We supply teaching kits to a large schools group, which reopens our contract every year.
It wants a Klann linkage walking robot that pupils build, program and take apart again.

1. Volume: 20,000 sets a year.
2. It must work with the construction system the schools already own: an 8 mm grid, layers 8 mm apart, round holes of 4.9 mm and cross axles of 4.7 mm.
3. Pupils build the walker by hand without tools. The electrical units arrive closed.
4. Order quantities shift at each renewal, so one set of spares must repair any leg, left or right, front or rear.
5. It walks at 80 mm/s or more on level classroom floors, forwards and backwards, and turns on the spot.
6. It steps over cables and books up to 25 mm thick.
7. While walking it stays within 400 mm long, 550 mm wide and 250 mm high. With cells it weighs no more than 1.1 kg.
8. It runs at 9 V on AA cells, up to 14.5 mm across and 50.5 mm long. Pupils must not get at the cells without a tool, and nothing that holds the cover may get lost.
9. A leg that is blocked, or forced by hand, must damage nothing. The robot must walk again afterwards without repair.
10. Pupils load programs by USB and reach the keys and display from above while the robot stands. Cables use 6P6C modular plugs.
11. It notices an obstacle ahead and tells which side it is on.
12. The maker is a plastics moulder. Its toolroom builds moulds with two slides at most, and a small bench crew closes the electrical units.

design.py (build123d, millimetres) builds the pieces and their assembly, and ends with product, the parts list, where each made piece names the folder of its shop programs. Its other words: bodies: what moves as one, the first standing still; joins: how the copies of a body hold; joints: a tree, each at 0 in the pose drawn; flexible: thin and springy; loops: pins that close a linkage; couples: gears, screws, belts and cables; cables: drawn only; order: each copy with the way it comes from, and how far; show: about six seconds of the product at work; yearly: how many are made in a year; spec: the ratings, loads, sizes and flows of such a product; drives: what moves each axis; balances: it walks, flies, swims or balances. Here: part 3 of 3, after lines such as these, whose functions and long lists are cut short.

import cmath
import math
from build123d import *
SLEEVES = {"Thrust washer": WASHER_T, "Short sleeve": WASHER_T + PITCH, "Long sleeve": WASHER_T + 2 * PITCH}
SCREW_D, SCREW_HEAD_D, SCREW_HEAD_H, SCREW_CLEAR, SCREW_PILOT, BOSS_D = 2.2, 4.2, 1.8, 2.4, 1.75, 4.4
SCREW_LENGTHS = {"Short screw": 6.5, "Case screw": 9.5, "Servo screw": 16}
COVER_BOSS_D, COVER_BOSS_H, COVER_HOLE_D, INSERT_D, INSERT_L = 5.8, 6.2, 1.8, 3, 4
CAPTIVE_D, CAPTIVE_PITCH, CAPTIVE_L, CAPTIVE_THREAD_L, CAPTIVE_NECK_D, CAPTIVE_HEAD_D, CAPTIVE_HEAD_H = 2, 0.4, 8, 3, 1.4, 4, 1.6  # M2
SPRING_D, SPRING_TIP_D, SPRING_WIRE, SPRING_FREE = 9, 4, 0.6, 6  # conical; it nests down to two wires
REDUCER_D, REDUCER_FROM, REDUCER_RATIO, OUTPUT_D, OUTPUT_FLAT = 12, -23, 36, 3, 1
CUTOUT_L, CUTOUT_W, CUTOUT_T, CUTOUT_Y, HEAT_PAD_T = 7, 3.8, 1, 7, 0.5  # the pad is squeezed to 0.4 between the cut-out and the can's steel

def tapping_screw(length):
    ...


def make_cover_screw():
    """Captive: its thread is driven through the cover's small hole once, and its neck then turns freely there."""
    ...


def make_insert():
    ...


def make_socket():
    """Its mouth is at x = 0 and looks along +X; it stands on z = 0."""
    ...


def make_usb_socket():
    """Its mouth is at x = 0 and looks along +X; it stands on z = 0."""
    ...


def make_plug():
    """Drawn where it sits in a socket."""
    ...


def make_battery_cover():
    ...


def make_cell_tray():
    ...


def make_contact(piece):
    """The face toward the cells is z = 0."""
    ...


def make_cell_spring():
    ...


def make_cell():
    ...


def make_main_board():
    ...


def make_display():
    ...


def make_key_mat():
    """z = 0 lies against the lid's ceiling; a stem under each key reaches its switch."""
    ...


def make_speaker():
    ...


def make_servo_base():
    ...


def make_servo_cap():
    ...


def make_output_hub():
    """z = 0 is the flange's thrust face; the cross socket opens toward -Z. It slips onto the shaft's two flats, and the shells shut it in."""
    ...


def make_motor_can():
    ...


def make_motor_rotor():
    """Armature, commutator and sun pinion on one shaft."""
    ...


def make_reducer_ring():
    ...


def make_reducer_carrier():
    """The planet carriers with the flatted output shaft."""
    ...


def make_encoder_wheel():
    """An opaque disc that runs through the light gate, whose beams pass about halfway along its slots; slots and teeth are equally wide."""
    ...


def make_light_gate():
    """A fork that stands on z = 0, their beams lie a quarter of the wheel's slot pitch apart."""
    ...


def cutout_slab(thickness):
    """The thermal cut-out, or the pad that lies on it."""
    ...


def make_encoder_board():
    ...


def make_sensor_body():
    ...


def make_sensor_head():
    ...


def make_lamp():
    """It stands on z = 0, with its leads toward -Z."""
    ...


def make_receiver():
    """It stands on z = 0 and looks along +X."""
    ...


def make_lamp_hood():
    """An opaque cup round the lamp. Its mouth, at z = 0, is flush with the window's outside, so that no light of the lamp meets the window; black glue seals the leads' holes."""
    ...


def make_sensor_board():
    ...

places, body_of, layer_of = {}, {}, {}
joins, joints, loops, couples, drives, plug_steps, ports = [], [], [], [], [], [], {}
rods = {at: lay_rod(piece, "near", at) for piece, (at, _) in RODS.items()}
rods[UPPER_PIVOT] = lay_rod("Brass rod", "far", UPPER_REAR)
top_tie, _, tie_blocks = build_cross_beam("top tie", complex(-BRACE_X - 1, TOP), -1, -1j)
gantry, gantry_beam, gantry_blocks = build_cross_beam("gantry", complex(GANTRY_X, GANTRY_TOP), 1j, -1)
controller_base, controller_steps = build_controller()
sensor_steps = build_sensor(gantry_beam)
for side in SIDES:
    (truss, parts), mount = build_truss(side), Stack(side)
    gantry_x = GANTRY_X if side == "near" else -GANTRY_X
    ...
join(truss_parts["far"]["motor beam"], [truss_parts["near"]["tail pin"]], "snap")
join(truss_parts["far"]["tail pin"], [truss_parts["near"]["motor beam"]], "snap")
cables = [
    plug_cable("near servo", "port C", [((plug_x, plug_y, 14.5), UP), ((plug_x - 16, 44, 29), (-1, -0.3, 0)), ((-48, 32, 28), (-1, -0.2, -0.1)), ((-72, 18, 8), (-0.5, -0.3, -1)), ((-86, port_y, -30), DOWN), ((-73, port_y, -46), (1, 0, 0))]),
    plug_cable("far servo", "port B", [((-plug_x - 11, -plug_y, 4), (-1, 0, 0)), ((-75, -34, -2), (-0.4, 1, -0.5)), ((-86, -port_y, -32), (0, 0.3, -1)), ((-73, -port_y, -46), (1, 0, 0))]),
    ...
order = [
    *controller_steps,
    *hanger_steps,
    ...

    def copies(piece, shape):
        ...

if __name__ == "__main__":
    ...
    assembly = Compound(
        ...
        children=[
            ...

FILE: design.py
            *copies("Battery cover", make_battery_cover()),  # Battery cover
            *copies("Cell tray", make_cell_tray()),  # Cell tray
            *copies("Link contact", make_contact("Link contact")),  # Link contact
            *copies("Plus contact", make_contact("Plus contact")),  # Plus contact
            *copies("Minus contact", make_contact("Minus contact")),  # Minus contact
            *copies("Cell spring", make_cell_spring()),  # Cell spring
            *copies("Cell", make_cell()),  # Cell
            *copies("Main board", make_main_board()),  # Main board
            *copies("Display", make_display()),  # Display
            *copies("Key mat", make_key_mat()),  # Key mat
            *copies("Loudspeaker", make_speaker()),  # Loudspeaker
            *copies("Port socket", make_socket()),  # Port socket
            *copies("Plug", make_plug()),  # Plug
            *copies("USB socket", make_usb_socket()),  # USB socket
            *copies("Servo base", make_servo_base()),  # Servo base
            *copies("Servo cap", make_servo_cap()),  # Servo cap
            *copies("Output hub", make_output_hub()),  # Output hub
            *copies("Motor can", make_motor_can()),  # Motor can
            *copies("Motor rotor", make_motor_rotor()),  # Motor rotor
            *copies("Reducer ring", make_reducer_ring()),  # Reducer ring

            *copies("Reducer carrier", make_reducer_carrier()),  # Reducer carrier
            *copies("Encoder wheel", make_encoder_wheel()),  # Encoder wheel
            *copies("Light gate", make_light_gate()),  # Light gate
            *copies("Thermal cut-out", cutout_slab(CUTOUT_T)),  # Thermal cut-out
            *copies("Thermal pad", cutout_slab(HEAT_PAD_T)),  # Thermal pad
            *copies("Encoder board", make_encoder_board()),  # Encoder board
            *copies("Sensor body", make_sensor_body()),  # Sensor body
            *copies("Sensor head", make_sensor_head()),  # Sensor head
            *copies("Infrared lamp", make_lamp()),  # Infrared lamp
            *copies("Lamp hood", make_lamp_hood()),  # Lamp hood
            *copies("Infrared receiver", make_receiver()),  # Infrared receiver
            *copies("Sensor board", make_sensor_board()),  # Sensor board
            *copies("Cover insert", make_insert()),  # Cover insert
            *copies("Cover screw", make_cover_screw()),  # Cover screw
            *copies("Short screw", tapping_screw(SCREW_LENGTHS["Short screw"])),  # Short screw
            *copies("Case screw", tapping_screw(SCREW_LENGTHS["Case screw"])),  # Case screw
            *copies("Servo screw", tapping_screw(SCREW_LENGTHS["Servo screw"])),  # Servo screw
        ]
    )

BLACK, RED, BLUE, TAN = "#1d1e21 plastic", "#b81c2a plastic", "#1c3070 plastic", "#c9b98c plastic"
LIGHT_GREY, DARK_GREY, WHITE = "#a9aaa8 plastic", "#4a4c50 plastic", "#e6e3dc plastic"
CASE_GREY = "#c4beb4 plastic"
POM, PBT = "acetal (POM)", "PBT-GF30"
GEARMOTOR = f"130-size DC motor 9 V 2 W with planetary gearbox {REDUCER_RATIO}:1"


def made(folder, material, finish, **more):
    return {"folder": folder, "material": material, "finish": finish, **more}


product = {
    "name": "Klann linkage walking robot",
    "yearly": 20000,
    "pieces": {
        **{f"Beam {count}": made(f"beam_{count}", "ABS", BLACK) for count in (3, 5, 7, 11, 13, 15)},
        **{f"Red beam {count}": made(f"beam_{count}", "ABS", RED) for count in (5, 7, 9)},
        "Frame brace": made("frame_brace", "ABS", BLACK),
        "Angle beam": made("angle_beam", "ABS", BLACK),
        "Spacer": made("spacer", "ABS", BLACK),
        "Cross block": made("cross_block", "ABS", BLACK),
        "Short pin": made("short_pin", POM, BLACK, flexible=True),
        "Blue short pin": made("short_pin", POM, BLUE, flexible=True),
        "Long pin": made("long_pin", POM, BLACK, flexible=True),
        "Blue pin": made("long_pin", POM, BLUE, flexible=True),
        "Pivot pin": made("pivot_pin", POM, TAN, flexible=True),
        "Axle 4": made("axle_4", PBT, BLACK),
        "Axle 6": made("axle_6", PBT, BLACK),
        "Crank pin": made("crank_pin", PBT, BLACK),
        "Middle axle": made("middle_axle", PBT, BLACK),
        **{piece: made(piece.lower().replace(" ", "_"), POM, BLACK) for piece in SLEEVES},
        "Red bush": made("bush", "ABS", RED),
        "Grey bush": made("bush", "ABS", LIGHT_GREY),
        "Rod collar": made("rod_collar", POM, BLACK, flexible=True),
        "End collar": made("end_collar", POM, BLACK, flexible=True),
        "Brass rod": made("brass_rod", "brass C260", "brass"),
        "Rear brass rod": made("rear_brass_rod", "brass C260", "brass"),
        "Aluminium rod": made("aluminium_rod", "aluminium 6061-T6", "aluminium"),
        "Crank plate": made("crank_plate", "ABS", BLACK),
        "Pinion": made("pinion", POM, DARK_GREY),
        "Idler gear": made("idler_gear", "PA6", DARK_GREY),
        "Gear wheel": made("gear_wheel", POM, "#77797c plastic"),
        "Clutch hub": made("clutch_hub", "PA6", WHITE),
        "Gear guard": made("gear_guard", "ABS", BLACK),
        "Controller base": made("controller_base", "ABS", CASE_GREY),
        "Controller lid": made("controller_lid", "ABS", WHITE),
        "Battery cover": made("battery_cover", "ABS", CASE_GREY),
        "Cell tray": made("cell_tray", "ABS", DARK_GREY),
        "Link contact": made("link_contact", "brass C260", "nickel"),
        **{piece: made("end_contact", "brass C260", "nickel") for piece in ("Plus contact", "Minus contact")},
        "Cell spring": {"bought": f"conical AA contact spring, nickel-plated, wire {SPRING_WIRE}, free length {SPRING_FREE}, 1.3 N/mm", "material": "spring steel", "finish": "nickel", "grams": 0.2, "flexible": True},
        "Cell": {"bought": "CELL AA", "grams": 15},
        "Main board": made("main_board", "FR4", "green"),
        "Display": {"bought": "graphic LCD module 178 x 128, 3.3 V, with 7-way flat flex cable of 1 mm pitch and adhesive gasket", "finish": "#8d9688 plastic", "grams": 12},
        "Key mat": made("key_mat", "silicone", DARK_GREY),
        "Loudspeaker": {"bought": "loudspeaker 17 mm 8 ohm 0.5 W", "finish": BLACK, "grams": 1.6},
        "Port socket": {"bought": "6P6C modular jack for boards, 1.5 A", "finish": DARK_GREY, "grams": 1.7},
        "Plug": {"bought": "6P6C modular plug with latch, crimped on its cable", "finish": "clear", "grams": 1.3},
        "USB socket": {"bought": "USB mini-B socket for boards, surface-mount", "finish": "zinc steel", "grams": 0.8},
        "Servo base": made("servo_base", "ABS", LIGHT_GREY),
        "Servo cap": made("servo_cap", "ABS", WHITE),
        "Output hub": made("output_hub", POM, RED),
        **{piece: {"bought": GEARMOTOR, "finish": "zinc steel", "grams": grams} for piece, grams in (("Motor can", 11), ("Motor rotor", 6), ("Reducer ring", 3.5), ("Reducer carrier", 2.5))},
        "Encoder wheel": made("encoder_wheel", POM, BLACK),
        "Light gate": {"bought": "two-channel slotted optical switch TCUT1300X01, gap 3 mm, beams 0.8 mm apart", "finish": BLACK, "grams": 0.1},
        "Thermal cut-out": {"bought": "miniature bimetal thermal cut-out, surface-mount, opens at 70 C +-5, resets itself, 28 V 2 A", "finish": BLACK, "grams": 0.1},
        "Thermal pad": {"bought": f"self-adhesive thermal gap pad {CUTOUT_L} x {CUTOUT_W} x {HEAT_PAD_T}, 3 W/m K", "material": "silicone", "finish": LIGHT_GREY, "grams": 0.04},
        "Encoder board": made("encoder_board", "FR4", "green"),
        "Sensor body": made("sensor_body", "ABS", CASE_GREY),
        "Sensor head": made("sensor_head", "PC", "#2c2a31 plastic"),
        "Infrared lamp": {"bought": "infrared emitting diode T-1, 940 nm, 100 mA", "finish": "clear", "grams": 0.15},
        "Infrared receiver": {"bought": "side-looking infrared phototransistor, 940 nm, with daylight filter, half sensitivity at 25 degrees", "finish": BLACK, "grams": 0.1},
        "Lamp hood": made("lamp_hood", "ABS", BLACK),
        "Sensor board": made("sensor_board", "FR4", "green"),
        "Cover insert": {"bought": f"INSERT M{CAPTIVE_D}x{INSERT_L}"},
        "Cover screw": {
            "bought": f"captive pan head screw M{CAPTIVE_D} x {CAPTIVE_L} with reduced shank",
            "finish": "zinc steel",
            "grams": 0.25,
            "threads": [{"male": True, "d": CAPTIVE_D, "pitch": CAPTIVE_PITCH, "from": [0, 0, CAPTIVE_THREAD_L - CAPTIVE_L], "to": [0, 0, -CAPTIVE_L]}],
        },
        **{piece: {"bought": f"TAPPING {SCREW_D}x{length}"} for piece, length in SCREW_LENGTHS.items()},
    },
    "bodies": {body: [name for name in body_of if body_of[name] == body] for body in dict.fromkeys(["frame", *body_of.values()])},
    "joins": joins,
    "joints": joints,
    "loops": loops,
    "couples": couples,
    "drives": drives,
    "cables": cables,
    "balances": True,
    "order": order,
    "show": [
        {"move": {"near crank": -540, "far crank": -540}, "seconds": 3, "steady": True},
        {"move": {"near crank": -810, "far crank": -270}, "seconds": 1.5, "steady": True},
        {"move": {"near crank": -1080, "far crank": -540}, "seconds": 1.5, "steady": True},
    ],
    "spec": {"grams": 960, "volts": 9, "size": [350, None, 210]},
}
